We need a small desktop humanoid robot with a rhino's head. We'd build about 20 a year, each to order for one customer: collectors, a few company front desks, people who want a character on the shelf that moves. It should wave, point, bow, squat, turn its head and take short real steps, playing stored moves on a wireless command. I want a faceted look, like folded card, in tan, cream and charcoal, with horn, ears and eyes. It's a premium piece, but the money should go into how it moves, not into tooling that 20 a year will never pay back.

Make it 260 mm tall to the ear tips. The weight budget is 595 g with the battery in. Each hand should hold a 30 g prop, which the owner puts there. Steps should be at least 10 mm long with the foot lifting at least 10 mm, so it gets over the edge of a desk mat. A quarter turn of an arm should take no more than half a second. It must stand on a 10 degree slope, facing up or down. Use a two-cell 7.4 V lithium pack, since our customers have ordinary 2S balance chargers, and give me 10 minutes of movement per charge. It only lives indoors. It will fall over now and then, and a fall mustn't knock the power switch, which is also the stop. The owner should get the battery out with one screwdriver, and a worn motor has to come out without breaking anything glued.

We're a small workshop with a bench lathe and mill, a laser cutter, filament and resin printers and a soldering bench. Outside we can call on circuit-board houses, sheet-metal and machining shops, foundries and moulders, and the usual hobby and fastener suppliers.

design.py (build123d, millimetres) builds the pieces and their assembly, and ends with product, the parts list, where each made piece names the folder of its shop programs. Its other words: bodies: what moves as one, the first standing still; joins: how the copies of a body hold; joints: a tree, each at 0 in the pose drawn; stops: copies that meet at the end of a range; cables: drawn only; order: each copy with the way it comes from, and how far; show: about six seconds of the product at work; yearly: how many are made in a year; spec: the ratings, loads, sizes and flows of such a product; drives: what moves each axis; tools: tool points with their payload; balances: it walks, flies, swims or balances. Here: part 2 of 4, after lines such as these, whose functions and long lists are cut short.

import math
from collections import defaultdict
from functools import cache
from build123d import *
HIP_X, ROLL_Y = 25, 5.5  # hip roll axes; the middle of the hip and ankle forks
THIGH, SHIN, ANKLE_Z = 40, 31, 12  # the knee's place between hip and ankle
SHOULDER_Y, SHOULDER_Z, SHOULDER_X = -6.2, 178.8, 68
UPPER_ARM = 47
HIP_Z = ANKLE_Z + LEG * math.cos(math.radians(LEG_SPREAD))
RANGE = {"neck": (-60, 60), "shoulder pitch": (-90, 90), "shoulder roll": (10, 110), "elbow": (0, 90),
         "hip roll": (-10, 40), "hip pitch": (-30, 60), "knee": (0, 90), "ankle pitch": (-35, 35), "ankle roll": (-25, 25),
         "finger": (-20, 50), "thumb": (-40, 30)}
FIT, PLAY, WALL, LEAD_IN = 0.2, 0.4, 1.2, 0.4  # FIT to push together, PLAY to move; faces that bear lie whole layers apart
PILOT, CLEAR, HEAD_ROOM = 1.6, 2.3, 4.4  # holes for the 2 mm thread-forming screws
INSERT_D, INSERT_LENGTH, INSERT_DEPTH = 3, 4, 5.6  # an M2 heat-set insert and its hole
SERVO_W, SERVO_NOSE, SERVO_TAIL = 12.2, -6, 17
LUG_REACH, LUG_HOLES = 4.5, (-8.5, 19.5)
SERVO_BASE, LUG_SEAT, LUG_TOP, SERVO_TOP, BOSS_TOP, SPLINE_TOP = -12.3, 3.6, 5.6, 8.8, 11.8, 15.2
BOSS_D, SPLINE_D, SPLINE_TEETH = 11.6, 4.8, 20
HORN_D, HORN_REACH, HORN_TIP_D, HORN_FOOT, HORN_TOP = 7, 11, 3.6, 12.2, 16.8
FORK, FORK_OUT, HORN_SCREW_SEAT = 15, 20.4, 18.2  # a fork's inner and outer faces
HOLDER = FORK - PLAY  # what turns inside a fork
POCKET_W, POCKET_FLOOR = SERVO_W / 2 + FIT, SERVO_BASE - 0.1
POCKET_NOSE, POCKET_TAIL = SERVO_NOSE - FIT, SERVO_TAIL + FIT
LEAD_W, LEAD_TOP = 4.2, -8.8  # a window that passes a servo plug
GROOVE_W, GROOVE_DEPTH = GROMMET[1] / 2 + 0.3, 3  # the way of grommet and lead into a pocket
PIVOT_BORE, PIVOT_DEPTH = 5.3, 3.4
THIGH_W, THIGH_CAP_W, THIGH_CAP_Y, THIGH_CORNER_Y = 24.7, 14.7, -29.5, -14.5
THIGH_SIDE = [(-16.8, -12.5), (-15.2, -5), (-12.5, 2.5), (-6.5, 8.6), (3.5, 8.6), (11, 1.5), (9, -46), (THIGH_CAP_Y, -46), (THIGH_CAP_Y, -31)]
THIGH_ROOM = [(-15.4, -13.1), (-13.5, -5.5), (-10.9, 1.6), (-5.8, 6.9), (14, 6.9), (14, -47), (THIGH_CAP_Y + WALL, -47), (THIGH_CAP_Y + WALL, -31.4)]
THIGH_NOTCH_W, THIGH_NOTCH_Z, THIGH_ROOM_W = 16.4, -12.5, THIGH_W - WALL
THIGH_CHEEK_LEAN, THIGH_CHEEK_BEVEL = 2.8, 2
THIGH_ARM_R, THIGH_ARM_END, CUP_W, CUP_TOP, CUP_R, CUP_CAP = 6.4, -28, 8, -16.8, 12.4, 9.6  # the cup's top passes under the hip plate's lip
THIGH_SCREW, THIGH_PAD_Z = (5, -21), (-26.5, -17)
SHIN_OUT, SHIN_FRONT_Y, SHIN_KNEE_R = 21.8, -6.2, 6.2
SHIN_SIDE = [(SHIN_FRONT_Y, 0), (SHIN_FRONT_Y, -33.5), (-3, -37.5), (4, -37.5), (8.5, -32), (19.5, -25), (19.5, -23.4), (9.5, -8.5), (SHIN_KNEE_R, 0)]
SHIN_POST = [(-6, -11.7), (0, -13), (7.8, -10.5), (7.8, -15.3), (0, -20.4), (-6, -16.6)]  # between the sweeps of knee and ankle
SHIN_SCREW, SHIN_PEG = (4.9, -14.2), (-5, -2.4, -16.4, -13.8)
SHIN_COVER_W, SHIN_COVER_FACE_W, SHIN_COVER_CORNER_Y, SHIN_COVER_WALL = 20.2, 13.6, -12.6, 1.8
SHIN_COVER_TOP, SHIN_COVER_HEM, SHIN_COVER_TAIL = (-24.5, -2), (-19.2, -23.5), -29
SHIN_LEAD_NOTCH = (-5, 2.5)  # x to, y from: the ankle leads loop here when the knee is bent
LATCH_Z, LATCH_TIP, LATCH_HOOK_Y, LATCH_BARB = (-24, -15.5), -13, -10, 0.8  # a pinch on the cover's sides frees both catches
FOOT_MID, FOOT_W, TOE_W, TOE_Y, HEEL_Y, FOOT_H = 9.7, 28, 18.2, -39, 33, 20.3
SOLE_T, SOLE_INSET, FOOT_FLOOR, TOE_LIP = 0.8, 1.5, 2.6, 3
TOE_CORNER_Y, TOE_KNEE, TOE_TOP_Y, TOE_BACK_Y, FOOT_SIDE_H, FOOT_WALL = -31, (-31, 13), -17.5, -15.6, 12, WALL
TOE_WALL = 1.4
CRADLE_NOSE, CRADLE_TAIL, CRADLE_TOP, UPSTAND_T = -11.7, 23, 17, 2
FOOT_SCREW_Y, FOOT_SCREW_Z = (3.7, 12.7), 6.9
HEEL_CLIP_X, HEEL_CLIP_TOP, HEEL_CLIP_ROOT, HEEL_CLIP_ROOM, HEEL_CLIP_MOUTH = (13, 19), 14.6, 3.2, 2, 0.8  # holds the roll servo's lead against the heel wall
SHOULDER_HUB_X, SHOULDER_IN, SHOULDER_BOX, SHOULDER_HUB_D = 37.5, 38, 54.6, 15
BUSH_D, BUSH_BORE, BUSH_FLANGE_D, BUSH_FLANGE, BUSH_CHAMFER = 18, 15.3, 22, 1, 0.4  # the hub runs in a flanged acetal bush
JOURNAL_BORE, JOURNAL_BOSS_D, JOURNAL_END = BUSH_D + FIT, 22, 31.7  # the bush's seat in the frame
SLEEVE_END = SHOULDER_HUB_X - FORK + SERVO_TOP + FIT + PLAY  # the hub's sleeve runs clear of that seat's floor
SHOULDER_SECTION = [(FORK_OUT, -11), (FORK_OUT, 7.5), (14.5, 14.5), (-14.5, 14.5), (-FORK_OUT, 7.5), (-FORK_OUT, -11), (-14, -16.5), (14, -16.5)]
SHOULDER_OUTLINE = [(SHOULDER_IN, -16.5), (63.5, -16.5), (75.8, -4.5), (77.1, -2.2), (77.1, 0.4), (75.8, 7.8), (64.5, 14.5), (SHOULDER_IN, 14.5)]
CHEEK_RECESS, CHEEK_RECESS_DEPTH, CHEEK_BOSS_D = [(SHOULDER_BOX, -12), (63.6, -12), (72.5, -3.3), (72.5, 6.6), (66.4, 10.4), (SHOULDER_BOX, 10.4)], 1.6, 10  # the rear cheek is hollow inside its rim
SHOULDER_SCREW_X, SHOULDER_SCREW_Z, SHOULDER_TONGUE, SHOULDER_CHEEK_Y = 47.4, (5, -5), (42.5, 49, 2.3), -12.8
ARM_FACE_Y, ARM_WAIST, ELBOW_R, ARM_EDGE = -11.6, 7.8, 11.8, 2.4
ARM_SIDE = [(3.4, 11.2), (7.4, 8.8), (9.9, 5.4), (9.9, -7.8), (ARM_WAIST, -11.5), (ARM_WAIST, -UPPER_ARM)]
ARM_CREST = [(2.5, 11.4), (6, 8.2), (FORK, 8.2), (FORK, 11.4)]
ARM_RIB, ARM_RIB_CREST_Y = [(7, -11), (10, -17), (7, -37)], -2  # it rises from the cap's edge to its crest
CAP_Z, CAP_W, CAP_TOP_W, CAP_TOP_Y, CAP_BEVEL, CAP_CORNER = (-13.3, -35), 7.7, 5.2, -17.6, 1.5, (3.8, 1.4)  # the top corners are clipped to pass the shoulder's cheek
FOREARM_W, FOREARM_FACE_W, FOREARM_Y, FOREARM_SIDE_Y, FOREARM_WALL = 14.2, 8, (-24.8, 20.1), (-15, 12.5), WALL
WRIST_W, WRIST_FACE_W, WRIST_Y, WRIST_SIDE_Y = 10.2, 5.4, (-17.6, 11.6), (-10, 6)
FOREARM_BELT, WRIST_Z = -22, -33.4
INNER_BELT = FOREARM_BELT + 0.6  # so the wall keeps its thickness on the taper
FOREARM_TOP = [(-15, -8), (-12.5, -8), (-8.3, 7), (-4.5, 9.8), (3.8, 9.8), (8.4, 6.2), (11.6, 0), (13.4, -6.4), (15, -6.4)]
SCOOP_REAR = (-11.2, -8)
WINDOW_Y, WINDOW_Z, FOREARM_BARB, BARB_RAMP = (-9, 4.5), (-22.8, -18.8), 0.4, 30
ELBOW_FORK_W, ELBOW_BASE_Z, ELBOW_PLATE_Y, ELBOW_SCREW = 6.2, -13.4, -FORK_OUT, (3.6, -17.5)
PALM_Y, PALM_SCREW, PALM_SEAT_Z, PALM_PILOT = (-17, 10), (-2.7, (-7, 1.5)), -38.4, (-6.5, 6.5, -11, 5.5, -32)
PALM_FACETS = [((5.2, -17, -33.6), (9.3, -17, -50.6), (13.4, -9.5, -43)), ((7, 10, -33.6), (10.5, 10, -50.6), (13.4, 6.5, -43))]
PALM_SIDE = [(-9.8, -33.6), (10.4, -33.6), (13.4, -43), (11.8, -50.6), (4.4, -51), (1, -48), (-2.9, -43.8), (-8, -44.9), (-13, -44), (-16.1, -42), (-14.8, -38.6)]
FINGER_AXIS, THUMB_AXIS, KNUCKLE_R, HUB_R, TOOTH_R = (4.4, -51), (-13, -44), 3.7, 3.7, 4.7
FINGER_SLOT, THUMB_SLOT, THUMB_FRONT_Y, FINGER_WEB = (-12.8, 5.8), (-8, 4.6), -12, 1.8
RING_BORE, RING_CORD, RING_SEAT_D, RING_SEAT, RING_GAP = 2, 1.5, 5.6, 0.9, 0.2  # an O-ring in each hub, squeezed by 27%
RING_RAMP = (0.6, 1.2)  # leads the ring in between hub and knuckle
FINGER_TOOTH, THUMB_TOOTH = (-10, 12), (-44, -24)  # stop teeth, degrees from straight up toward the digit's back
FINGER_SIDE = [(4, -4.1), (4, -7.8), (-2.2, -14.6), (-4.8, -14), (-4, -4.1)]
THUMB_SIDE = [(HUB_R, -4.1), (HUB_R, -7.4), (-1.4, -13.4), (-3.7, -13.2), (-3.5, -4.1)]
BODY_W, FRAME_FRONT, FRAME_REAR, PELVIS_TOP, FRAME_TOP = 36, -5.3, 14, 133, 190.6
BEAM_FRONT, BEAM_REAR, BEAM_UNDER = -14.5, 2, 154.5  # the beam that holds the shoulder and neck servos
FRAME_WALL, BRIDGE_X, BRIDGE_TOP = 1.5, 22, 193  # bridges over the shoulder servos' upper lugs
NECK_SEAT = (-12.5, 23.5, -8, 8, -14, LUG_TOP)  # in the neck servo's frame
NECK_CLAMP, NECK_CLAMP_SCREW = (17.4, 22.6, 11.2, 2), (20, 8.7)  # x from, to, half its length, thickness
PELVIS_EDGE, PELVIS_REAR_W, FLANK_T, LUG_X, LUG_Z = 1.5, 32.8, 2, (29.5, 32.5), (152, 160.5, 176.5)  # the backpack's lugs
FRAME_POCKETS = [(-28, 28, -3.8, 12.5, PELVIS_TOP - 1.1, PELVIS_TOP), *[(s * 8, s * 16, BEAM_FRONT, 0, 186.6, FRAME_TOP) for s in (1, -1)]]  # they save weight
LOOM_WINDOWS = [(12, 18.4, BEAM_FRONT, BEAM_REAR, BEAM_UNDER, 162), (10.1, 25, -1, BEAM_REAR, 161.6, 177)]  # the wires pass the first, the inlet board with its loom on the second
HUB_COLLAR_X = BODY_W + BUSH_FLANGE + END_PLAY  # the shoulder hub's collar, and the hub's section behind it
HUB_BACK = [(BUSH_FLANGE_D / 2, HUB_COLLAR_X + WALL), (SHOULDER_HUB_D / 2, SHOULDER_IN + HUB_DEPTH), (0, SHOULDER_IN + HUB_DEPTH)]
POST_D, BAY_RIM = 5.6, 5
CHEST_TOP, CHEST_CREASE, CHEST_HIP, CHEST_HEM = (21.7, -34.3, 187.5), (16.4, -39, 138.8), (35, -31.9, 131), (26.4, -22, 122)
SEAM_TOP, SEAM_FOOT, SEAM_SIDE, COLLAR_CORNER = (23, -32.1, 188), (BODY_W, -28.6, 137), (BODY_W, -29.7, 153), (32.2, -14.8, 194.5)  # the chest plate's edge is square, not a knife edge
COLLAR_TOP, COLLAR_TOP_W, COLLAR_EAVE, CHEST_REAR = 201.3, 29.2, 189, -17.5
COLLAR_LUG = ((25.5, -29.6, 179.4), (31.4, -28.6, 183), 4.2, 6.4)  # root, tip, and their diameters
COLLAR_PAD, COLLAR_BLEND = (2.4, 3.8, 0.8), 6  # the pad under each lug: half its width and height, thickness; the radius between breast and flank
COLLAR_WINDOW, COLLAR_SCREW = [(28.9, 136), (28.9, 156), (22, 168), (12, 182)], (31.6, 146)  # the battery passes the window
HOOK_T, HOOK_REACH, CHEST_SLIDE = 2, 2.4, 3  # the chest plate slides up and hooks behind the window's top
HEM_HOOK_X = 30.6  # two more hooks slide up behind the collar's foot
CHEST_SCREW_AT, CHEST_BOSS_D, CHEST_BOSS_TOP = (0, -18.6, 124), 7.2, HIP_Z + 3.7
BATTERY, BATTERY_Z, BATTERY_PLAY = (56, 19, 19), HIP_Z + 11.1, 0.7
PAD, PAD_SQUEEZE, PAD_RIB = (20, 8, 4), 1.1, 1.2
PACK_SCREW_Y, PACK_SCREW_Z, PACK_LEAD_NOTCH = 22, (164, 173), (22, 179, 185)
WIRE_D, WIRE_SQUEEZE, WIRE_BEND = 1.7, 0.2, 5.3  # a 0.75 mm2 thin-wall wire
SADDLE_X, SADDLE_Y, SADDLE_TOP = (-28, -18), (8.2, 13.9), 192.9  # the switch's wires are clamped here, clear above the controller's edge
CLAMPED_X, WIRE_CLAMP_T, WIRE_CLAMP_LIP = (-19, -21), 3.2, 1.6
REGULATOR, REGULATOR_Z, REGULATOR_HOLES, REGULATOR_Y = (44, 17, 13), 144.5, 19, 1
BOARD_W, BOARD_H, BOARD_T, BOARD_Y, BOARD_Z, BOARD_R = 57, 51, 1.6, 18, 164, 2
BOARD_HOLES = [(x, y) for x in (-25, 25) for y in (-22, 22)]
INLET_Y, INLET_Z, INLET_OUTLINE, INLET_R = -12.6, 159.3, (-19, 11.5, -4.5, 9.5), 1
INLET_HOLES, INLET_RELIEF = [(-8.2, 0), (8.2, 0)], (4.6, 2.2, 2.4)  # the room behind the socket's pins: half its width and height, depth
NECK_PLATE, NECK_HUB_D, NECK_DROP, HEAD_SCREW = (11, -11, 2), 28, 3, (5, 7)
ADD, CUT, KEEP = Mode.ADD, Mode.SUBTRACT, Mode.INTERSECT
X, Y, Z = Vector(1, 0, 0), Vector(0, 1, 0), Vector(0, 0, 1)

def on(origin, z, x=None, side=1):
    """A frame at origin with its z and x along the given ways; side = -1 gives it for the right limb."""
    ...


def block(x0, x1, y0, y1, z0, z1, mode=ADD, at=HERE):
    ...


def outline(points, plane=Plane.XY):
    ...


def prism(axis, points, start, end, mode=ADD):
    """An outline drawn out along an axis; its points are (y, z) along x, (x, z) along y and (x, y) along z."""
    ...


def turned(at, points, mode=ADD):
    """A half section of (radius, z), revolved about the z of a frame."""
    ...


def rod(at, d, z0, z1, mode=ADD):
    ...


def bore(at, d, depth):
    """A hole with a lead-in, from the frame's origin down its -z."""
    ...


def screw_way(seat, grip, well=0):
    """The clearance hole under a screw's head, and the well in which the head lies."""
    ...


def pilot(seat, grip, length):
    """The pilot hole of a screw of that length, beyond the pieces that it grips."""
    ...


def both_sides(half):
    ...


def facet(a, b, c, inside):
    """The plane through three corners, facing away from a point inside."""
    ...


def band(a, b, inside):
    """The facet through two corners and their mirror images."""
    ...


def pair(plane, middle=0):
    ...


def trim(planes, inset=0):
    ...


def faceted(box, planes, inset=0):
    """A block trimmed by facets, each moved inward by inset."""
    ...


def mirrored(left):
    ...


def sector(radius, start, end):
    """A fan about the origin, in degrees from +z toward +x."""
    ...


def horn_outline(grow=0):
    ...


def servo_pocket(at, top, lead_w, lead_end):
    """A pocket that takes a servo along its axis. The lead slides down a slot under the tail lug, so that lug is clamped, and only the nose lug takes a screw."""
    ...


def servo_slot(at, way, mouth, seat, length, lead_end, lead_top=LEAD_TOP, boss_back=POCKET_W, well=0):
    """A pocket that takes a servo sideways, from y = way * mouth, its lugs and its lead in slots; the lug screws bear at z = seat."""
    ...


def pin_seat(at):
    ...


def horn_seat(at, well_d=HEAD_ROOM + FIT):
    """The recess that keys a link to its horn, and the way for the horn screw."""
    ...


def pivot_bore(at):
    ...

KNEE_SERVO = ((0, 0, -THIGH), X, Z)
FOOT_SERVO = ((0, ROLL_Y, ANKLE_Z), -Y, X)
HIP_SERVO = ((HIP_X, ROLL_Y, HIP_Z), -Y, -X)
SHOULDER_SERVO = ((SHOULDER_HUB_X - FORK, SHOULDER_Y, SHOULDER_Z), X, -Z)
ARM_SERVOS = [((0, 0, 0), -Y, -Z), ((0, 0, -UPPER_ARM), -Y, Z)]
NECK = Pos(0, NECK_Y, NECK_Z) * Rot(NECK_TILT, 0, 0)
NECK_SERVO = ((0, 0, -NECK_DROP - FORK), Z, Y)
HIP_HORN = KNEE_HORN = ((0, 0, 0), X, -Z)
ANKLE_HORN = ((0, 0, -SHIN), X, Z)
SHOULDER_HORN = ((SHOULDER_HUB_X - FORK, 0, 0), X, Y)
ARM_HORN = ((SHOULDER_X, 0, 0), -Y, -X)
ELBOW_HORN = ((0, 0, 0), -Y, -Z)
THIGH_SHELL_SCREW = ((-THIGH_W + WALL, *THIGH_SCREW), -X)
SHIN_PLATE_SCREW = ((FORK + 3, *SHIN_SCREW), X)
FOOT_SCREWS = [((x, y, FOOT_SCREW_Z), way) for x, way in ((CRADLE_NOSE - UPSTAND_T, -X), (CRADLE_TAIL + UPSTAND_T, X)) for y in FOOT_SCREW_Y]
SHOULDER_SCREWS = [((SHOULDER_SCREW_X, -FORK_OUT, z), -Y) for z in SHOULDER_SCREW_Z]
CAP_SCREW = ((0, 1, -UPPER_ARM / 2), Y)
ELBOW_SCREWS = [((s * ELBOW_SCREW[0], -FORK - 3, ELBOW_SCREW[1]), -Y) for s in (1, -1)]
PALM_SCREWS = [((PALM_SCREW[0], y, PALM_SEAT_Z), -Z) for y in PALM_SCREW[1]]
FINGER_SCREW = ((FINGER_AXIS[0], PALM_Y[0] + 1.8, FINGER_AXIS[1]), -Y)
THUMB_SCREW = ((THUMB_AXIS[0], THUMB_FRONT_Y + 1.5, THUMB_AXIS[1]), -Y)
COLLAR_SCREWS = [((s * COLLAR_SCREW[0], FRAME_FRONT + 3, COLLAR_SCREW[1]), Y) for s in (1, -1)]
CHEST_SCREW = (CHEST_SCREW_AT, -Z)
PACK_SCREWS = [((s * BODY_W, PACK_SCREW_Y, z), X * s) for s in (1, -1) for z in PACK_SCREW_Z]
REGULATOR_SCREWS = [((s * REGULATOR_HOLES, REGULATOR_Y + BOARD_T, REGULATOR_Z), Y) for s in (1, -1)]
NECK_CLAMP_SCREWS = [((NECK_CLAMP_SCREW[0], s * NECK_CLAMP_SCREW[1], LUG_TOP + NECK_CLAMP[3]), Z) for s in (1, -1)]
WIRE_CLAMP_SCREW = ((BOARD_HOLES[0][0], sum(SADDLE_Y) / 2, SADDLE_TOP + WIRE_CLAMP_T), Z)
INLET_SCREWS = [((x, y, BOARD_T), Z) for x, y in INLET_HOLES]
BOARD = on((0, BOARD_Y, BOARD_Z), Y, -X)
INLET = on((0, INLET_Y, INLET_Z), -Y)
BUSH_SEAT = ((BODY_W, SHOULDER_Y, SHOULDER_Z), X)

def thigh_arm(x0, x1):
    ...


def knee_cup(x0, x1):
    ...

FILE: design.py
@cache
def make_thigh_outer_left():
    servo = on(*KNEE_SERVO)
    with BuildPart() as frame:
        knee_cup(LUG_TOP, CUP_CAP)
        thigh_arm(FORK, FORK_OUT)
        block(CUP_CAP, FORK, -CUP_W, CUP_W, THIGH_ARM_END, CUP_TOP)
        block(CUP_CAP, HOLDER, -CUP_W, CUP_W, -THIGH + 7.5, THIGH_ARM_END)
        block(POCKET_NOSE, POCKET_TAIL, -POCKET_W, POCKET_W, LUG_TOP, SERVO_TOP + FIT, CUT, servo)
        block(POCKET_NOSE, 7.5, -POCKET_W, POCKET_W, LUG_TOP, FORK, CUT, servo)
        for x in LUG_HOLES:
            screw_way(servo * Pos(x, 0, CUP_CAP), CUP_CAP - LUG_TOP, FORK_OUT - CUP_CAP)
        horn_seat(on(*HIP_HORN))
    return frame.part


def make_thigh_outer_right():
    return mirrored(make_thigh_outer_left())


@cache
def make_thigh_shell_left():
    inside, (_, shoulder, brow, crest, *_) = (0, 0, -10), THIGH_SIDE
    bevel = lambda a, b: facet((THIGH_W - THIGH_CHEEK_BEVEL, *a), (THIGH_W - THIGH_CHEEK_BEVEL, *b), (THIGH_W, a[0] + THIGH_CHEEK_BEVEL, a[1]), inside)
    lean = facet((THIGH_W, 0, brow[1]), (THIGH_W, 1, brow[1]), (THIGH_W - THIGH_CHEEK_LEAN, *crest), inside)
    cheeks = [*pair(lean), *pair(bevel(shoulder, brow)), *pair(bevel(brow, crest))]  # they lean in at the top, and their front edges are bevelled
    with BuildPart() as room:
        prism("x", THIGH_ROOM, -THIGH_ROOM_W, THIGH_ROOM_W)
        trim(cheeks, WALL + FIT)
        prism("z", both_sides([(THIGH_CAP_W - 1, THIGH_CAP_Y + WALL), (THIGH_ROOM_W, THIGH_CORNER_Y + 0.4), (THIGH_ROOM_W, 15)]), -50, 10, KEEP)
        for x0, x1 in ((-THIGH_W, -FORK_OUT), (FORK_OUT + FIT, THIGH_W)):  # pads that seat it on the frame
            block(x0, x1, -20, 15, *THIGH_PAD_Z, CUT)
            block(x0 - 2.4, x1 + 2.4, -CUP_W - 3, -CUP_W, *THIGH_PAD_Z, CUT)
    with BuildPart() as shell:
        prism("x", THIGH_SIDE, -THIGH_W, THIGH_W)
        prism("z", both_sides([(THIGH_CAP_W, THIGH_CAP_Y), (THIGH_W, THIGH_CORNER_Y), (THIGH_W, 15)]), -50, 10, KEEP)
        trim(cheeks)
        add(room.part, mode=CUT)
        block(-THIGH_NOTCH_W, THIGH_NOTCH_W, -25, 15, THIGH_NOTCH_Z, 10, CUT)
        screw_way(on(*THIGH_SHELL_SCREW), THIGH_W - WALL - FORK_OUT, WALL)
    return shell.part


def make_thigh_shell_right():
    return mirrored(make_thigh_shell_left())


# ================================================================ shin
def shin_plate(s):
    """A side plate with the latch that holds the cover; s = 1 on the outer side."""
    prism("x", SHIN_SIDE, s * FORK, s * SHIN_OUT)
    rod(on((0, 0, 0), X), 2 * SHIN_KNEE_R, s * FORK, s * SHIN_OUT)
    prism("z", [(s * FORK, 9), (s * (SHIN_OUT - 2.6), 12), (s * (SHIN_OUT - 2.6), 21), (s * FORK, 21)], -35, -5, CUT)
    arm, barb = SHIN_COVER_W + FIT / 2, SHIN_COVER_W - LATCH_BARB
    latch = [(SHIN_OUT, SHIN_FRONT_Y), (arm, SHIN_FRONT_Y), (arm, LATCH_HOOK_Y), (barb, LATCH_HOOK_Y), (barb, LATCH_HOOK_Y - 0.8), (arm, LATCH_TIP), (SHIN_OUT, LATCH_TIP)]
    prism("z", [(s * x, y) for x, y in latch], *LATCH_Z)


@cache
def make_shin_inner_left():
    with BuildPart() as plate:
        shin_plate(-1)
        prism("x", SHIN_POST, -FORK, FORK)
        rod(on((0, 0, 0), X), 2 * (CUP_R + PLAY), -FORK, FORK, CUT)  # the post runs clear round the thigh's knee cup
        x, y = SHIN_LEAD_NOTCH
        prism("z", [(-FORK, y), (x, y), (x + SHIN_POST[2][0] - y, SHIN_POST[2][0]), (-FORK, SHIN_POST[2][0])], -SHIN, 0, CUT)
        block(FORK, FORK + 2, *SHIN_PEG)
        for horn in (KNEE_HORN, ANKLE_HORN):
            pivot_bore(on(*horn))
        pilot(on(*SHIN_PLATE_SCREW), 3, 8)
    return plate.part


def make_shin_inner_right():
    return mirrored(make_shin_inner_left())


@cache
def make_shin_outer_left():
    y0, y1, z0, z1 = SHIN_PEG
    with BuildPart() as plate:
        shin_plate(1)
        block(FORK, FORK + 2.3, y0 - 0.1, y1 + 0.1, z0 - 0.1, z1 + 0.1, CUT)
        for horn in (KNEE_HORN, ANKLE_HORN):
            horn_seat(on(*horn))
        screw_way(on(*SHIN_PLATE_SCREW), 3, 5)
    return plate.part


def make_shin_outer_right():
    return mirrored(make_shin_outer_left())


@cache
def make_shin_cover():
    inside, (top_y, top_z), (hem_y, hem_z) = (0, -8, -12), SHIN_COVER_TOP, SHIN_COVER_HEM
    top, hem, corner = (SHIN_COVER_FACE_W - 0.4, top_y, top_z), (SHIN_COVER_FACE_W, hem_y, hem_z), (SHIN_COVER_W, SHIN_COVER_CORNER_Y, hem_z)
    skin = [band(top, hem, inside), *pair(facet((SHIN_COVER_FACE_W - 1.5, top_y, top_z), hem, corner, inside)), *pair(Plane((SHIN_COVER_W, 0, 0), z_dir=X))]
    with BuildPart() as cover:
        add(faceted((-25, 25, top_y + 0.2, SHIN_FRONT_Y, SHIN_COVER_TAIL, top_z), skin))
        add(faceted((SHIN_COVER_WALL - SHIN_COVER_W, SHIN_COVER_W - SHIN_COVER_WALL, -30, 0, -35, 0), skin, WALL), mode=CUT)  # its sides are thicker, for the catches
        prism("y", both_sides([(SHIN_COVER_FACE_W + 0.4, hem_z), (SHIN_COVER_W - 1.6, hem_z - 2.8), (SHIN_COVER_W - 1.6, -30)]), -30, 0, CUT)
        prism("x", [(-30, hem_z), (-19, hem_z), (SHIN_COVER_CORNER_Y, SHIN_COVER_TAIL + 1.5), (-10, SHIN_COVER_TAIL), (-30, SHIN_COVER_TAIL)], -25, 25, CUT)
        for s in (1, -1):  # the catches under the latches
            block(s * (SHIN_COVER_W - LATCH_BARB - FIT / 2), s * 25, LATCH_TIP - 1, LATCH_HOOK_Y + 0.1, LATCH_Z[0] - FIT, LATCH_Z[1] + FIT, CUT)
    return cover.part


# ================================================================ foot
def foot_plan(inset=0):
    half = [(TOE_W - 0.4 * inset, TOE_Y + inset), (FOOT_W - inset, TOE_CORNER_Y + 0.5 * inset), (FOOT_W - inset, HEEL_Y - min(inset, FIT))]  # the sole runs right to the heel
    return [(FOOT_MID + x, y) for x, y in both_sides(half)]


@cache
def make_foot_left():
    inside, toe, side = (FOOT_MID, 0, 5), FOOT_MID + TOE_W, FOOT_MID + FOOT_W
    nose, knee, crest = (toe, TOE_Y, TOE_LIP), (toe, *TOE_KNEE), (toe, TOE_TOP_Y, FOOT_H)
    corners = [facet(nose, knee, (side, TOE_CORNER_Y, TOE_LIP), inside), facet(knee, crest, (side, TOE_BACK_Y, FOOT_SIDE_H + 1.2), inside),
               facet((side, 0, FOOT_SIDE_H), (side, 1, FOOT_SIDE_H), (side - FOOT_H + FOOT_SIDE_H, 0, FOOT_H), inside)]
    toe_cap = [band(nose, knee, inside), band(knee, crest, inside), *[p for corner in corners for p in pair(corner, FOOT_MID)]]
    with BuildPart() as toe_room:  # the toe is hollow, with a rib
        block(FOOT_MID - FOOT_W + TOE_WALL, side - TOE_WALL, TOE_Y, TOE_BACK_Y, FOOT_FLOOR, FOOT_H - TOE_WALL)
        trim(toe_cap, TOE_WALL)
        block(FOOT_MID - WALL / 2, FOOT_MID + WALL / 2, TOE_Y, TOE_BACK_Y, 0, FOOT_H, CUT)
    with BuildPart() as foot:
        prism("z", foot_plan(), SOLE_T, FOOT_H)
        trim(toe_cap)
        wall, lip = side - FOOT_WALL, side - 5.5
        prism("y", [(-30, FOOT_FLOOR), (wall, FOOT_FLOOR), (wall, FOOT_SIDE_H - 0.5), (lip, FOOT_SIDE_H + 3), (lip + 1.2, FOOT_SIDE_H + 4.3), (lip + 1.2, 25), (-30, 25)], TOE_BACK_Y, HEEL_Y - FOOT_WALL, CUT)
        add(toe_room.part, mode=CUT)
        y0, y1 = FOOT_SCREW_Y[0] - 4.5, FOOT_SCREW_Y[1] + 4.5
        for x0 in (CRADLE_NOSE - UPSTAND_T, CRADLE_TAIL):
            prism("x", [(y0, FOOT_FLOOR), (y1, FOOT_FLOOR), (y1, 9), (y1 - 2, 11), (y0 + 2, 11), (y0, 9)], x0, x0 + UPSTAND_T)
        heel, top = HEEL_Y - FOOT_WALL, HEEL_CLIP_TOP
        face, nib = heel - HEEL_CLIP_ROOM, heel - HEEL_CLIP_MOUTH
        prism("x", [(face - HEEL_CLIP_ROOT, FOOT_FLOOR), (face, FOOT_FLOOR), (face, top - 3.2), (nib, top - 1.8), (nib, top - 1.2), (face, top), (face - FOOT_WALL, top)], *HEEL_CLIP_X)
        for seat in FOOT_SCREWS:
            screw_way(on(*seat), UPSTAND_T, 15)
    return foot.part


def make_foot_right():
    return mirrored(make_foot_left())


@cache
def make_sole():
    with BuildPart() as sole:
        prism("z", [(x - FOOT_MID, y) for x, y in foot_plan(SOLE_INSET)], 0, SOLE_T)
    return sole.part


@cache
def make_foot_cradle_left():
    servo = on(*FOOT_SERVO)
    with BuildPart() as cradle:
        prism("y", [(CRADLE_NOSE, FOOT_FLOOR), (CRADLE_TAIL, FOOT_FLOOR), (CRADLE_TAIL, CRADLE_TOP - 2.5), (CRADLE_TAIL - 2.5, CRADLE_TOP), (CRADLE_NOSE + 2, CRADLE_TOP), (CRADLE_NOSE, CRADLE_TOP - 2)],
              ROLL_Y - CUP_CAP, ROLL_Y + HOLDER)
        chamfer(cradle.faces().sort_by(Axis.Z)[0].edges().filter_by(Axis.Y), 2 * LEAD_IN)  # leads it in between the foot's upstands
        servo_slot(servo, 1, CRADLE_TOP - ANKLE_Z, CUP_CAP, 12, CRADLE_TAIL)
        block(POCKET_NOSE, POCKET_TAIL, -POCKET_W, 10, SERVO_TOP, FORK, CUT, servo)
        pin_seat(servo)
        for seat in FOOT_SCREWS:
            rod(on(*seat), PILOT, -6.8, -UPSTAND_T, CUT)
    return cradle.part


def make_foot_cradle_right():
    return mirrored(make_foot_cradle_left())


# ================================================================ shoulder
@cache
def shoulder_fork():
    with BuildPart() as fork:
        prism("x", SHOULDER_SECTION, SHOULDER_IN, 80)
        prism("y", SHOULDER_OUTLINE, -25, 25, KEEP)
        block(SHOULDER_BOX, 80, SHOULDER_CHEEK_Y, FORK, -20, 20, CUT)
        for z0, z1 in ((-20, -14.4), (12.6, 20)):  # no feather edges on the rear cheek
            block(SHOULDER_BOX, 80, 0, 25, z0, z1, CUT)
        prism("y", [(SHOULDER_SCREW_X + 3, -13.5), (60, -13.5), (60, 11.5), (SHOULDER_SCREW_X + 3, 11.5)], SHOULDER_CHEEK_Y, FORK, CUT)
        rod(on((0, 0, 0), X), HEAD_ROOM + 0.6, SHOULDER_HUB_X - FORK + HORN_SCREW_SEAT, SHOULDER_BOX, CUT)
    return fork.part


def shoulder_tongues(grow, mode):
    x0, x1, reach = SHOULDER_TONGUE
    for z0, z1 in ((-16.5, -14.5 + grow), (12.5 - grow, 14.5)):
        block(x0 - grow, x1 + grow, -reach - grow, 0, z0, z1, mode)


@cache
def make_shoulder_front_left():
    with BuildPart() as half:
        add(shoulder_fork())
        block(30, 80, 0, 25, -20, 20, CUT)
        shoulder_tongues(FIT, CUT)
        turned(on((0, 0, 0), X), [(0, SHOULDER_IN), (BUSH_FLANGE_D / 2 + FIT, SHOULDER_IN), *[(r + FIT if r else 0, x + FIT) for r, x in HUB_BACK]], CUT)  # room for the hub
        horn_seat(on(*ARM_HORN), 5.6)
        for seat in SHOULDER_SCREWS:
            screw_way(on(*seat), FORK_OUT)
    return half.part


def make_shoulder_front_right():
    return mirrored(make_shoulder_front_left())


@cache
def make_shoulder_rear_left():
    with BuildPart() as half:
        add(shoulder_fork())
        block(30, 80, -25, 0, -20, 20, CUT)
        shoulder_tongues(0, ADD)
        r, sleeve, horn_x = SHOULDER_HUB_D / 2, BOSS_D / 2 + 0.3, SHOULDER_HUB_X - FORK + HORN_FOOT
        turned(on((0, 0, 0), X), [(0, horn_x), (sleeve, horn_x), (sleeve, SLEEVE_END), (r - LEAD_IN, SLEEVE_END), (r, SLEEVE_END + LEAD_IN), (r, HUB_COLLAR_X), (BUSH_FLANGE_D / 2, HUB_COLLAR_X), *HUB_BACK])
        extrude(on(*SHOULDER_HORN) * Pos(0, 0, SERVO_TOP) * horn_outline(0.1), amount=HORN_FOOT - SERVO_TOP, dir=X, mode=CUT)  # the horn's arm passes the sleeve
        prism("y", CHEEK_RECESS, FORK, FORK + CHEEK_RECESS_DEPTH, CUT)
        rod(on(*ARM_HORN), CHEEK_BOSS_D, -FORK - CHEEK_RECESS_DEPTH, -FORK)
        horn_seat(on(*SHOULDER_HORN), HEAD_ROOM + 0.6)
        pivot_bore(on(*ARM_HORN))
        for seat in SHOULDER_SCREWS:
            pilot(on(*seat), FORK_OUT, 25)
    return half.part


def make_shoulder_rear_right():
    return mirrored(make_shoulder_rear_left())


# ================================================================ upper arm
@cache
def make_upper_arm_left():
    middle = -UPPER_ARM / 2
    with BuildPart() as arm:
        with BuildSketch(Plane.XZ.offset(-ARM_FACE_Y)) as front:
            Polygon(*both_sides(ARM_SIDE)[::-1], align=None)
            with Locations((0, -UPPER_ARM)):
                Circle(ELBOW_R)
        extrude(amount=HOLDER - ARM_FACE_Y, dir=Y)
        chamfer(arm.faces().sort_by(Axis.Y)[-1].edges(), ARM_EDGE)
        prism("x", ARM_CREST, -ELBOW_R, ELBOW_R, CUT)
        rib = faceted((7, 12, ARM_FACE_Y, HOLDER - ARM_EDGE, -36, -10), [facet((x, 0, z), (x, 1, z), (ARM_RIB[1][0], 0, ARM_RIB[1][1]), (0, 0, middle)) for x, z in (ARM_RIB[0], ARM_RIB[2])]
                      + [facet((ARM_WAIST, ARM_FACE_Y, 0), (ARM_WAIST, ARM_FACE_Y, 1), (ARM_RIB[1][0], ARM_RIB_CREST_Y, 0), (0, 10, 0))])
        add([rib, mirrored(rib)])
        for servo in ARM_SERVOS:
            servo_pocket(on(*servo), FORK, LEAD_W, POCKET_TAIL + GROOVE_DEPTH)  # the plug drops straight through the slot
            pin_seat(on(*servo))
            block(-15, POCKET_NOSE - 2.4, -9, 9, LUG_SEAT, FORK, CUT, on(*servo))  # the lug's seat is open at the arm's end
        block(-POCKET_W, POCKET_W, ARM_FACE_Y, -LUG_SEAT, middle - 4, middle + 4, CUT)
        block(-LEAD_W, LEAD_W, -LEAD_TOP, HOLDER, -POCKET_TAIL, POCKET_TAIL - UPPER_ARM, CUT)  # both leads leave at the back
        screw_way(on(*CAP_SCREW), 1 + LUG_SEAT, 10)
    return arm.part


def make_upper_arm_right():
    return mirrored(make_upper_arm_left())


@cache
def make_arm_cap():
    (top, foot), middle = CAP_Z, -UPPER_ARM / 2
    face = lambda w, inset, corner, y: outline(both_sides([(w - corner, top - inset), (w, top - inset - 0.8 * corner), (w, foot + inset)]), Plane.XZ.offset(-y))
    with BuildPart() as cap:
        loft([*[face(CAP_W, 0, CAP_CORNER[0], y) for y in (ARM_FACE_Y - FIT, ARM_FACE_Y - 0.8)], face(CAP_TOP_W, CAP_BEVEL, CAP_CORNER[1], CAP_TOP_Y)], ruled=True)
        block(FIT - POCKET_W, POCKET_W - FIT, ARM_FACE_Y - FIT, -LUG_TOP, middle - 6.1, middle + 6.1)  # its foot clamps the tail lugs of both servos
        bore(on((0, -LUG_TOP, middle), Y), PILOT, 6.2)
    return cap.part


# ================================================================ forearm
def forearm_section(z, inset=0):
    """The shell's eight-sided section at a height, less a wall."""
    share = min(max((FOREARM_BELT - z) / (FOREARM_BELT - WRIST_Z), 0), 1)
    mix = lambda a, b: a + (b - a) * share
    w, face = mix(FOREARM_W, WRIST_W) - inset, mix(FOREARM_FACE_W, WRIST_FACE_W) - 0.5 * inset
    (front, rear), (side0, side1) = map(mix, FOREARM_Y, WRIST_Y), map(mix, FOREARM_SIDE_Y, WRIST_SIDE_Y)
    return outline(both_sides([(face, front + inset), (w, side0 + 0.3 * inset), (w, side1 - 0.3 * inset), (face, rear - inset)]), Plane.XY.offset(z))


@cache
def make_forearm_shell_left():
    with BuildPart() as shell:
        loft([forearm_section(z) for z in (12, FOREARM_BELT, WRIST_Z)], ruled=True)
        loft([forearm_section(12, FOREARM_WALL), forearm_section(INNER_BELT, FOREARM_WALL), forearm_section(WRIST_Z, FOREARM_WALL + 0.4)], ruled=True, mode=CUT)
        prism("y", [*FOREARM_TOP, (15, 13), (-15, 13)], -25, 25, CUT)
        inner, outer = FOREARM_TOP[:3], FOREARM_TOP[:4:-1]
        for s, end, edge in ((-1, 0, inner), (-1, 1, [inner[0], SCOOP_REAR, inner[2]]), (1, 0, outer), (1, 1, outer)):  # the scoop's edges stand square to the slanted walls
            side_y, face_y = FOREARM_SIDE_Y[end], FOREARM_Y[end]
            slope = (face_y - side_y) / (FOREARM_FACE_W - FOREARM_W)
            rim = [Vector(x, side_y + slope * (s * x - FOREARM_W), z) for x, z in (*edge, (edge[-1][0], 13), (edge[0][0], 13))]
            extrude(Face(Wire.make_polygon(rim)), amount=1.5 * FOREARM_WALL, dir=Vector(s * slope, -1, 0) * face_y, mode=CUT)
        block(0, 15, *FOREARM_SIDE_Y, FOREARM_TOP[-1][1], 13, CUT)
        block(-15, 15, *WINDOW_Y, *WINDOW_Z, CUT)
    return shell.part


def make_forearm_shell_right():
    return mirrored(make_forearm_shell_left())


@cache
def make_forearm_frame():
    gap, rear = FOREARM_WALL + FIT, FORK + PIVOT_DEPTH
    side, (z0, z1) = FOREARM_W - gap, WINDOW_Z
    x0, x1, y0, y1, nose = PALM_PILOT
    with BuildPart() as frame:
        loft([forearm_section(ELBOW_BASE_Z, gap), forearm_section(INNER_BELT, gap), forearm_section(nose + 1.5, gap + 0.5)], ruled=True)
        block(-15, 15, -25, -FORK, -35, 0, CUT)
        block(-15, 15, rear, 25, -35, 0, CUT)
        block(-ELBOW_FORK_W, ELBOW_FORK_W, FORK, rear, ELBOW_BASE_Z, 0)
        rod(on((0, 0, 0), Y), 2 * ELBOW_FORK_W, FORK, rear)
        block(x0, x1, y0, y1, nose, nose + 1.5)
        tip, ramp = side + FIT + FOREARM_BARB, (FIT + FOREARM_BARB) / math.tan(math.radians(BARB_RAMP))
        for s in (1, -1):  # barbs in the shell's windows, ramped both ways: with the palm off, the shell pulls down
            prism("y", [(s * x, z) for x, z in ((side - 1, z1), (side, z1), (tip, z1 - ramp), (tip, z0 + 0.8 + ramp), (side, z0 + 0.8), (side - 1, z0 + 0.8))], WINDOW_Y[0] + 0.3, WINDOW_Y[1] - 0.3)
        block(1.8 - side, side - 1.8, -9, FORK - 4.5, FOREARM_BELT - 1, ELBOW_BASE_Z, CUT)  # hollow under the elbow
        block(-1.3, 1.3, -FORK, -FORK + 2, -19.6, -15.4, CUT)
        pivot_bore(on(*ELBOW_HORN))
        for seat in ELBOW_SCREWS:
            pilot(on(*seat), 3, 8)
        for (_, y, z), way in PALM_SCREWS:  # for a left or a right palm
            for s in (1, -1):
                pilot(on((s * PALM_SCREW[0], y, z), way), nose - PALM_SEAT_Z, 12)
    return frame.part


@cache
def make_elbow_plate():
    with BuildPart() as plate:
        block(-ELBOW_FORK_W - 0.6, ELBOW_FORK_W + 0.6, ELBOW_PLATE_Y, -FORK, FOREARM_BELT, 0)
        rod(on((0, 0, 0), Y), 2 * ELBOW_FORK_W + 1.2, ELBOW_PLATE_Y, -FORK)
        block(-1.2, 1.2, -FORK, -FORK + 1.8, -19.5, -15.5)
        horn_seat(on(*ELBOW_HORN))
        for seat in ELBOW_SCREWS:
            screw_way(on(*seat), 3, 3)
    return plate.part


# ================================================================ hand
FINGER_HUB = (FINGER_SLOT[1] - FINGER_SLOT[0] - FINGER_WEB) / 2 - RING_GAP
THUMB_HUB = THUMB_SLOT[1] - THUMB_SLOT[0] - RING_GAP

FINGER_SLOTS = [(FINGER_SLOT[0], FINGER_SLOT[0] + FINGER_HUB + RING_GAP), (FINGER_SLOT[1] - FINGER_HUB - RING_GAP, FINGER_SLOT[1])]  # a web of the palm parts the fingers


@cache
def make_palm_left():
    (front, rear), inside = PALM_Y, (0, 0, -40)
    with BuildPart() as palm:
        prism("y", PALM_SIDE, front, rear)
        prism("z", [(-17, THUMB_FRONT_Y), (-8.5, THUMB_FRONT_Y), (-3.5, front), (15, front), (15, rear), (-17, rear)], -55, -30, KEEP)
        trim([facet(*corners, inside) for corners in PALM_FACETS])
        block(*PALM_PILOT[:4], PALM_SIDE[0][1], PALM_PILOT[4])
        for (x, z), start, slots, back, tooth, span, seat in ((FINGER_AXIS, front, FINGER_SLOTS, 1, FINGER_TOOTH, RANGE["finger"], FINGER_SCREW),
                                                              (THUMB_AXIS, THUMB_FRONT_Y, [THUMB_SLOT], -1, THUMB_TOOTH, RANGE["thumb"], THUMB_SCREW)):
            axis, stops = on((x, 0, z), Y), sector(TOOTH_R + FIT, back * (tooth[0] + span[0]), back * (tooth[1] + span[1]))
            rod(axis, 2 * KNUCKLE_R, start, rear)
            for y0, y1 in slots:
                rod(axis, 2 * HUB_R + 0.5, y0, y1, CUT)
                extrude(on((x, y0, z), -Y) * stops, amount=y1 - y0, dir=Y, mode=CUT)
            for face, way in ((slots[0][0], -1), (slots[-1][1], 1)):
                prism("x", [(face, z - KNUCKLE_R), (face + way * RING_RAMP[0], z - KNUCKLE_R), (face, z - KNUCKLE_R + RING_RAMP[1])], x - KNUCKLE_R, x + KNUCKLE_R, CUT)
            screw_way(on(*seat), slots[-1][1] - seat[0][1], 2)
            rod(axis, PILOT, slots[-1][1], rear, CUT)
        block(-18, THUMB_AXIS[0] - 2, *THUMB_SLOT, THUMB_AXIS[1], THUMB_AXIS[1] + 6, CUT)  # a blunt lip on the thumb's slot
        for seat in PALM_SCREWS:
            screw_way(on(*seat), PALM_PILOT[4] - PALM_SEAT_Z, 14)
    return palm.part


def make_palm_right():
    return mirrored(make_palm_left())


def digit(side, hub, y0, y1, tooth, ring):
    """A digit on its hinge axis; it hangs down and curls toward -x. The hub is hub wide, the pad runs from y0 to y1; the ring's seat faces ring * y."""
    with BuildPart() as piece:
        prism("y", side, y0, y1)
        knuckle, tip = side[1][1], side[2][1]
        for y, way in ((y0, 1), (y1, -1)):
            if abs(y) > hub / 2 + 0.5:
                prism("x", [(y, knuckle), (y + way * 2.5, tip - 0.1), (y, tip - 0.1)], -6, 6, CUT)
        block(-2, 2, -hub / 2, hub / 2, side[0][1], 0)
        rod(on((0, 0, 0), Y), 2 * HUB_R, -hub / 2, hub / 2)
        extrude(on((0, 0, 0), -Y) * sector(TOOTH_R, *tooth), amount=hub / 2, both=True)
        rod(on((0, 0, 0), Y), CLEAR, -hub, hub, CUT)
        rod(on((0, 0, 0), Y * ring), RING_SEAT_D, hub / 2 - RING_SEAT, hub / 2, CUT)
    return piece.part


@cache
def make_finger_a():
    return digit(FINGER_SIDE, FINGER_HUB, -FINGER_HUB / 2 - 3.7, FINGER_HUB / 2, FINGER_TOOTH, -1)


@cache
def make_finger_b():
    return digit(FINGER_SIDE, FINGER_HUB, -FINGER_HUB / 2, FINGER_HUB / 2 + 3.7, FINGER_TOOTH, 1)


@cache
def make_thumb():
    return digit(THUMB_SIDE, THUMB_HUB, -THUMB_HUB / 2 - 2.1, THUMB_HUB / 2 + 2.1, THUMB_TOOTH, 1)


# ================================================================ torso
HEART = (0, -10, 165)
SEAM = band(SEAM_TOP, SEAM_FOOT, HEART)
FLANKS = pair(Plane((BODY_W, 0, 0), z_dir=X))
BREASTS = pair(facet(SEAM_TOP, SEAM_SIDE, COLLAR_CORNER, HEART))
NECK_SLOPE = Plane(NECK).offset(-0.3)
EAVES = pair(facet((COLLAR_TOP_W, 0, COLLAR_TOP), (COLLAR_TOP_W, 1, COLLAR_TOP), (BODY_W, 0, COLLAR_EAVE), HEART))
COLLAR_SKIN = [SEAM, *FLANKS, *BREASTS, NECK_SLOPE, *EAVES, Plane.XY.offset(COLLAR_TOP)]
BATTERY_FRONT, BATTERY_MIDDLE = FRAME_FRONT - BATTERY[1], BATTERY_Z + BATTERY[2] / 2


def make_torso_frame():
    floor, neck, half = HIP_Z - SERVO_W / 2, NECK * on(*NECK_SERVO), BATTERY[0] / 2 + BATTERY_PLAY
    root, foot, top = LUG_Z
    with BuildPart() as frame:
        # shoulder beam and neck seat, kept inside the collar
        block(-BODY_W, BODY_W, BEAM_FRONT, BEAM_REAR, BEAM_UNDER, FRAME_TOP)
        block(*NECK_SEAT, ADD, neck)
        block(POCKET_TAIL, NECK_SEAT[1], -NECK_CLAMP[2], NECK_CLAMP[2], -2.6, LUG_TOP, ADD, neck)
        for s in (1, -1):
            block(s * BRIDGE_X, s * BODY_W, BEAM_FRONT, BEAM_REAR, FRAME_TOP, BRIDGE_TOP)
            rod(on((0, SHOULDER_Y, SHOULDER_Z), X * s), JOURNAL_BOSS_D, JOURNAL_END - WALL - FIT, BODY_W)
            block(s * BRIDGE_X, s * BODY_W, BEAM_FRONT - JOURNAL_BOSS_D, BEAM_FRONT, BEAM_UNDER, BRIDGE_TOP, CUT)
        trim(COLLAR_SKIN, WALL + FIT)
        block(-BODY_W, BODY_W, FRAME_REAR, 30, BEAM_UNDER, COLLAR_TOP, CUT)
        # pelvis, front wall and flanks
        prism("y", both_sides([(BODY_W - PELVIS_EDGE, floor), (BODY_W, floor + PELVIS_EDGE), (BODY_W, PELVIS_TOP)]), FRAME_FRONT, FRAME_REAR)
        block(-PELVIS_REAR_W, PELVIS_REAR_W, FRAME_REAR, ROLL_Y + HOLDER, floor, PELVIS_TOP - 1.3)
        block(-BODY_W, BODY_W, FRAME_FRONT, FRAME_FRONT + FRAME_WALL, PELVIS_TOP, BEAM_UNDER)  # it shields the battery from the regulator
        for s in (1, -1):
            block(s * (BODY_W - FLANK_T), s * BODY_W, FRAME_FRONT, FRAME_REAR, PELVIS_TOP, COLLAR_EAVE - FIT)
            block(s * 28, s * BODY_W, FRAME_FRONT, FRAME_FRONT + 3, COLLAR_SCREW[1] - 3.7, COLLAR_SCREW[1] + 3.7)
            prism("x", [(FRAME_REAR, root), (PACK_SCREW_Y + 3.5, foot), (PACK_SCREW_Y + 3.5, top), (FRAME_REAR, top)], s * LUG_X[0], s * (BODY_W - WALL))
            block(s * LUG_X[1], s * BODY_W, BEAM_REAR, FRAME_REAR, root, top)
        for pocket in FRAME_POCKETS:
            block(*pocket, CUT)
        # battery bay
        block(-half - WALL, half + WALL, BATTERY_FRONT, FRAME_FRONT, PELVIS_TOP + FIT, BATTERY_Z + BAY_RIM)
        block(-half, half, BATTERY_FRONT, FRAME_FRONT, BATTERY_Z, BATTERY_Z + BAY_RIM, CUT)
        rod(Pos(*CHEST_SCREW_AT[:2]), CHEST_BOSS_D, CHEST_BOSS_TOP, PELVIS_TOP + FIT)
        rod(Pos(*CHEST_SCREW_AT[:2], CHEST_BOSS_TOP), INSERT_D, 0, INSERT_DEPTH, CUT)
        # the inlet board's seat, and the windows and the saddle for its loom
        (x0, x1, y0, y1), (w, h, depth) = INLET_OUTLINE, INLET_RELIEF
        block(x0 - PLAY, x1 + PLAY, y0 - PLAY, y1 + PLAY, 0, 10, CUT, INLET)
        block(-w, w, -h, h, -depth, 0, CUT, INLET)
        for seat in INLET_SCREWS:
            pilot(INLET * on(*seat), BOARD_T, 8)
        for x0, x1, *rest in LOOM_WINDOWS:
            for s in (1, -1):
                block(s * x0, s * x1, *rest, CUT)
        (x0, x1), post_z = SADDLE_X, BOARD_Z + BOARD_HOLES[1][1]
        prism("y", [(x0, post_z), (x0 + POST_D, post_z), (x1, SADDLE_TOP - 2.4), (x1, SADDLE_TOP), (x0, SADDLE_TOP)], *SADDLE_Y)
        for x, y in BOARD_HOLES:
            post = BOARD * Pos(x, y)
            rod(post, POST_D, (FRAME_FRONT + FRAME_WALL if y < 0 else BEAM_REAR) - BOARD_Y, 0)
            pilot(post * Pos(0, 0, BOARD_T), BOARD_T, 6)
        for seat in REGULATOR_SCREWS:
            rod(on(*seat), 5.4, FRAME_FRONT + FRAME_WALL - REGULATOR_Y - BOARD_T, -BOARD_T)
            pilot(on(*seat), BOARD_T, 6)
        for s in (1, -1):
            hip, shoulder = on(*HIP_SERVO, s), on(*SHOULDER_SERVO, s)
            servo_slot(hip, s, SERVO_W / 2, ROLL_Y - FRAME_FRONT, 12, HIP_X)
            block(POCKET_TAIL, HIP_X, -10, 10, POCKET_FLOOR, LEAD_TOP, CUT, hip)
            pin_seat(hip)
            plug_end = POCKET_TAIL + 2 * LEAD_W
            servo_slot(shoulder, -s, SHOULDER_Y - BEAM_FRONT, LUG_TOP, 8, plug_end, boss_back=0, well=FORK)  # the servo slides in from the front
            block(*LUG_HOLES, -HEAD_ROOM / 2, HEAD_ROOM / 2, LUG_TOP, SERVO_TOP + FIT, CUT, shoulder)  # the screws' wells open into the pocket
            block(POCKET_TAIL, plug_end, -10, 10, POCKET_FLOOR, LEAD_TOP, CUT, shoulder)  # its plug passes straight through to the rear
            bore(on(*BUSH_SEAT, side=s), JOURNAL_BORE, BODY_W - SHOULDER_HUB_X + FORK - SERVO_TOP - FIT)
        servo_pocket(neck, FORK, GROOVE_W, 30)
        block(POCKET_TAIL, 30, -9, 9, -FORK, LEAD_TOP, CUT, neck)
        block(POCKET_TAIL, 30, -12, 12, LUG_TOP - FIT, FORK, CUT, neck)  # the clamp bears on the lug alone
        for seat in NECK_CLAMP_SCREWS:
            pilot(neck * on(*seat), NECK_CLAMP[3], 8)
        pilot(on(*WIRE_CLAMP_SCREW), WIRE_CLAMP_T, 8)
        for seat in COLLAR_SCREWS:
            screw_way(on(*seat), 3, 20)
        for seat in PACK_SCREWS:
            pilot(on(*seat), WALL, 6)
    return frame.part


def make_neck_clamp():
    x0, x1, w, t = NECK_CLAMP
    with BuildPart() as clamp:
        block(x0, x1, -w, w, LUG_TOP, LUG_TOP + t)
        turned(Pos(LUG_HOLES[1], 0, LUG_TOP), [(0, 0), (1, 0), (1, -1.3), (0.7, -1.6), (0, -1.6)])  # a peg in the lug's hole
        for seat in NECK_CLAMP_SCREWS:
            screw_way(on(*seat), t)
    return clamp.part


def make_wire_clamp():
    (x0, x1), roof, top = SADDLE_X, SADDLE_TOP + WIRE_D - WIRE_SQUEEZE, SADDLE_TOP + WIRE_CLAMP_T
    wall, lip, tip = CLAMPED_X[1] - WIRE_D / 2 - FIT, x1 + FIT, SADDLE_TOP - 2
    with BuildPart() as clamp:  # its lip hangs over the saddle's end, and keeps it square
        prism("y", [(x0, SADDLE_TOP), (wall, SADDLE_TOP), (wall, roof), (lip, roof), (lip, tip + LEAD_IN), (lip + LEAD_IN, tip), (lip + WIRE_CLAMP_LIP, tip), (lip + WIRE_CLAMP_LIP, top), (x0, top)], *SADDLE_Y)
        screw_way(on(*WIRE_CLAMP_SCREW), WIRE_CLAMP_T)
    return clamp.part


def make_collar():
    (root, tip, d, root_d), foot = COLLAR_LUG, SEAM_FOOT[2]
    in_plane = lambda edge, plane: all(abs(plane.to_local_coords(Vector(corner)).Z) < 0.01 for corner in edge.vertices())
    with BuildPart() as collar:
        add(faceted((-40, 40, -40, FRAME_REAR - 0.1, foot, 210), COLLAR_SKIN))
        for breast, flank in zip(BREASTS, FLANKS):
            fillet([edge for edge in collar.edges() if in_plane(edge, breast) and in_plane(edge, flank)], COLLAR_BLEND)
        for s in (1, -1):  # the two small lugs beside the chest plate, each on a pad
            w, h, t = COLLAR_PAD
            middle = BREASTS[0].to_local_coords((Vector(root) + Vector(tip)) / 2)
            block(-h, h, -w, w, -WALL / 2, t, ADD, on(BREASTS[0].from_local_coords((middle.X, middle.Y, 0)), BREASTS[0].z_dir, Z, s))
            lug = on(tip, Vector(tip) - Vector(root), Y, s)
            turned(lug, [(0, 0), (d / 2, 0), (root_d / 2, -9), (0, -9)])
            with Locations(lug):
                Sphere(d / 2)
        trim([SEAM])
        add(faceted((-40, 40, -40, 20, foot - 1, 210), COLLAR_SKIN, WALL), mode=CUT)
        prism("x", [(FRAME_FRONT - FIT, foot - 1), (FRAME_FRONT - FIT, COLLAR_EAVE), (20, COLLAR_EAVE), (20, foot - 1)], -40, 40, CUT)
        prism("x", [(FRAME_FRONT - FIT, foot), (FRAME_FRONT - FIT, foot + 2.5), (FRAME_FRONT - 4, foot)], -40, 40, CUT)
        rod(on((0, SHOULDER_Y, SHOULDER_Z), X), JOURNAL_BORE + FIT, -40, 40, CUT)
        rod(NECK, NECK_HUB_D + 2 * PLAY, -4, 1, CUT)
        prism("y", both_sides(COLLAR_WINDOW), -35, -26, CUT)
        for seat in COLLAR_SCREWS:
            (x, _, z), _ = seat
            block(math.copysign(29, x), math.copysign(BODY_W - WALL, x), FRAME_FRONT - 8, FRAME_FRONT, z - 3, z + 3)
            pilot(on(*seat), 3, 8)
    return collar.part


def make_chest_plate():
    skin = [band(CHEST_TOP, CHEST_CREASE, HEART), *pair(facet(CHEST_TOP, CHEST_CREASE, CHEST_HIP, HEART)), band(CHEST_CREASE, CHEST_HEM, HEART),
            *pair(facet(CHEST_HIP, CHEST_HEM, Vector(CHEST_HEM) + Y, HEART)), *FLANKS, *pair(facet(SEAM_TOP, SEAM_SIDE, Vector(SEAM_SIDE) + Y, HEART)),
            NECK_SLOPE, Plane((0, 0, CHEST_HEM[2]), z_dir=-Z)]
    tray, seam_y = SEAM_FOOT[2] - FIT, lambda z: SEAM_FOOT[1] + (SEAM_TOP[1] - SEAM_FOOT[1]) * (z - SEAM_FOOT[2]) / (SEAM_TOP[2] - SEAM_FOOT[2])
    with BuildPart() as plate:
        add(faceted((-40, 40, -45, CHEST_REAR, 115, 195), skin))
        add(faceted((-40, 40, -45, 0, 115, 180), skin, WALL), mode=CUT)
        prism("x", [(seam_y(tray), tray), (seam_y(200), 200), (0, 200), (0, tray)], -40, 40, CUT)
        # three hooks, with a lead-in at their tips; their depths count from the seam
        hook_w, tongue = COLLAR_WINDOW[-1][0] - FIT, WALL + FIT
        for sill, x0, x1 in ((COLLAR_WINDOW[-1][1] - PLAY, -hook_w, hook_w), (tray, HEM_HOOK_X, BODY_W), (tray, -BODY_W, -HEM_HOOK_X)):
            hook = [(-4, sill), (tongue, sill), (tongue, sill + HOOK_REACH - 1), (tongue + LEAD_IN, sill + HOOK_REACH), (tongue + HOOK_T, sill + HOOK_REACH), (tongue + HOOK_T, sill - 2), (-4, sill - 10)]
            prism("x", [(seam_y(z) + depth, z) for depth, z in hook], x0, x1)
        for s in (1, -1):
            block(s * (BODY_W - tongue), s * BODY_W, seam_y(tray), 0, tray, tray + HOOK_REACH, CUT)
        # two ribs and a face bear the battery pad, which is squeezed by 27%
        w, face, low, high = PAD[0] / 2 + 0.6, BATTERY_FRONT - PAD[2] + PAD_SQUEEZE, BATTERY_MIDDLE - PAD[1] / 2, BATTERY_MIDDLE + PAD[1] / 2
        block(-w, w, face - PAD_RIB, face, low, high)
        for x in (PAD_RIB / 2 - w, w - PAD_RIB / 2):
            prism("x", [(face, low), (face, high), (face - 12, high), (face - 12, low - 12)], x - PAD_RIB / 2, x + PAD_RIB / 2)
        trim(skin)
        rod(Pos(*CHEST_SCREW_AT[:2]), CHEST_BOSS_D, CHEST_HEM[2], CHEST_BOSS_TOP)
        screw_way(on(*CHEST_SCREW), CHEST_BOSS_TOP - CHEST_SCREW_AT[2], 2)
    return plate.part
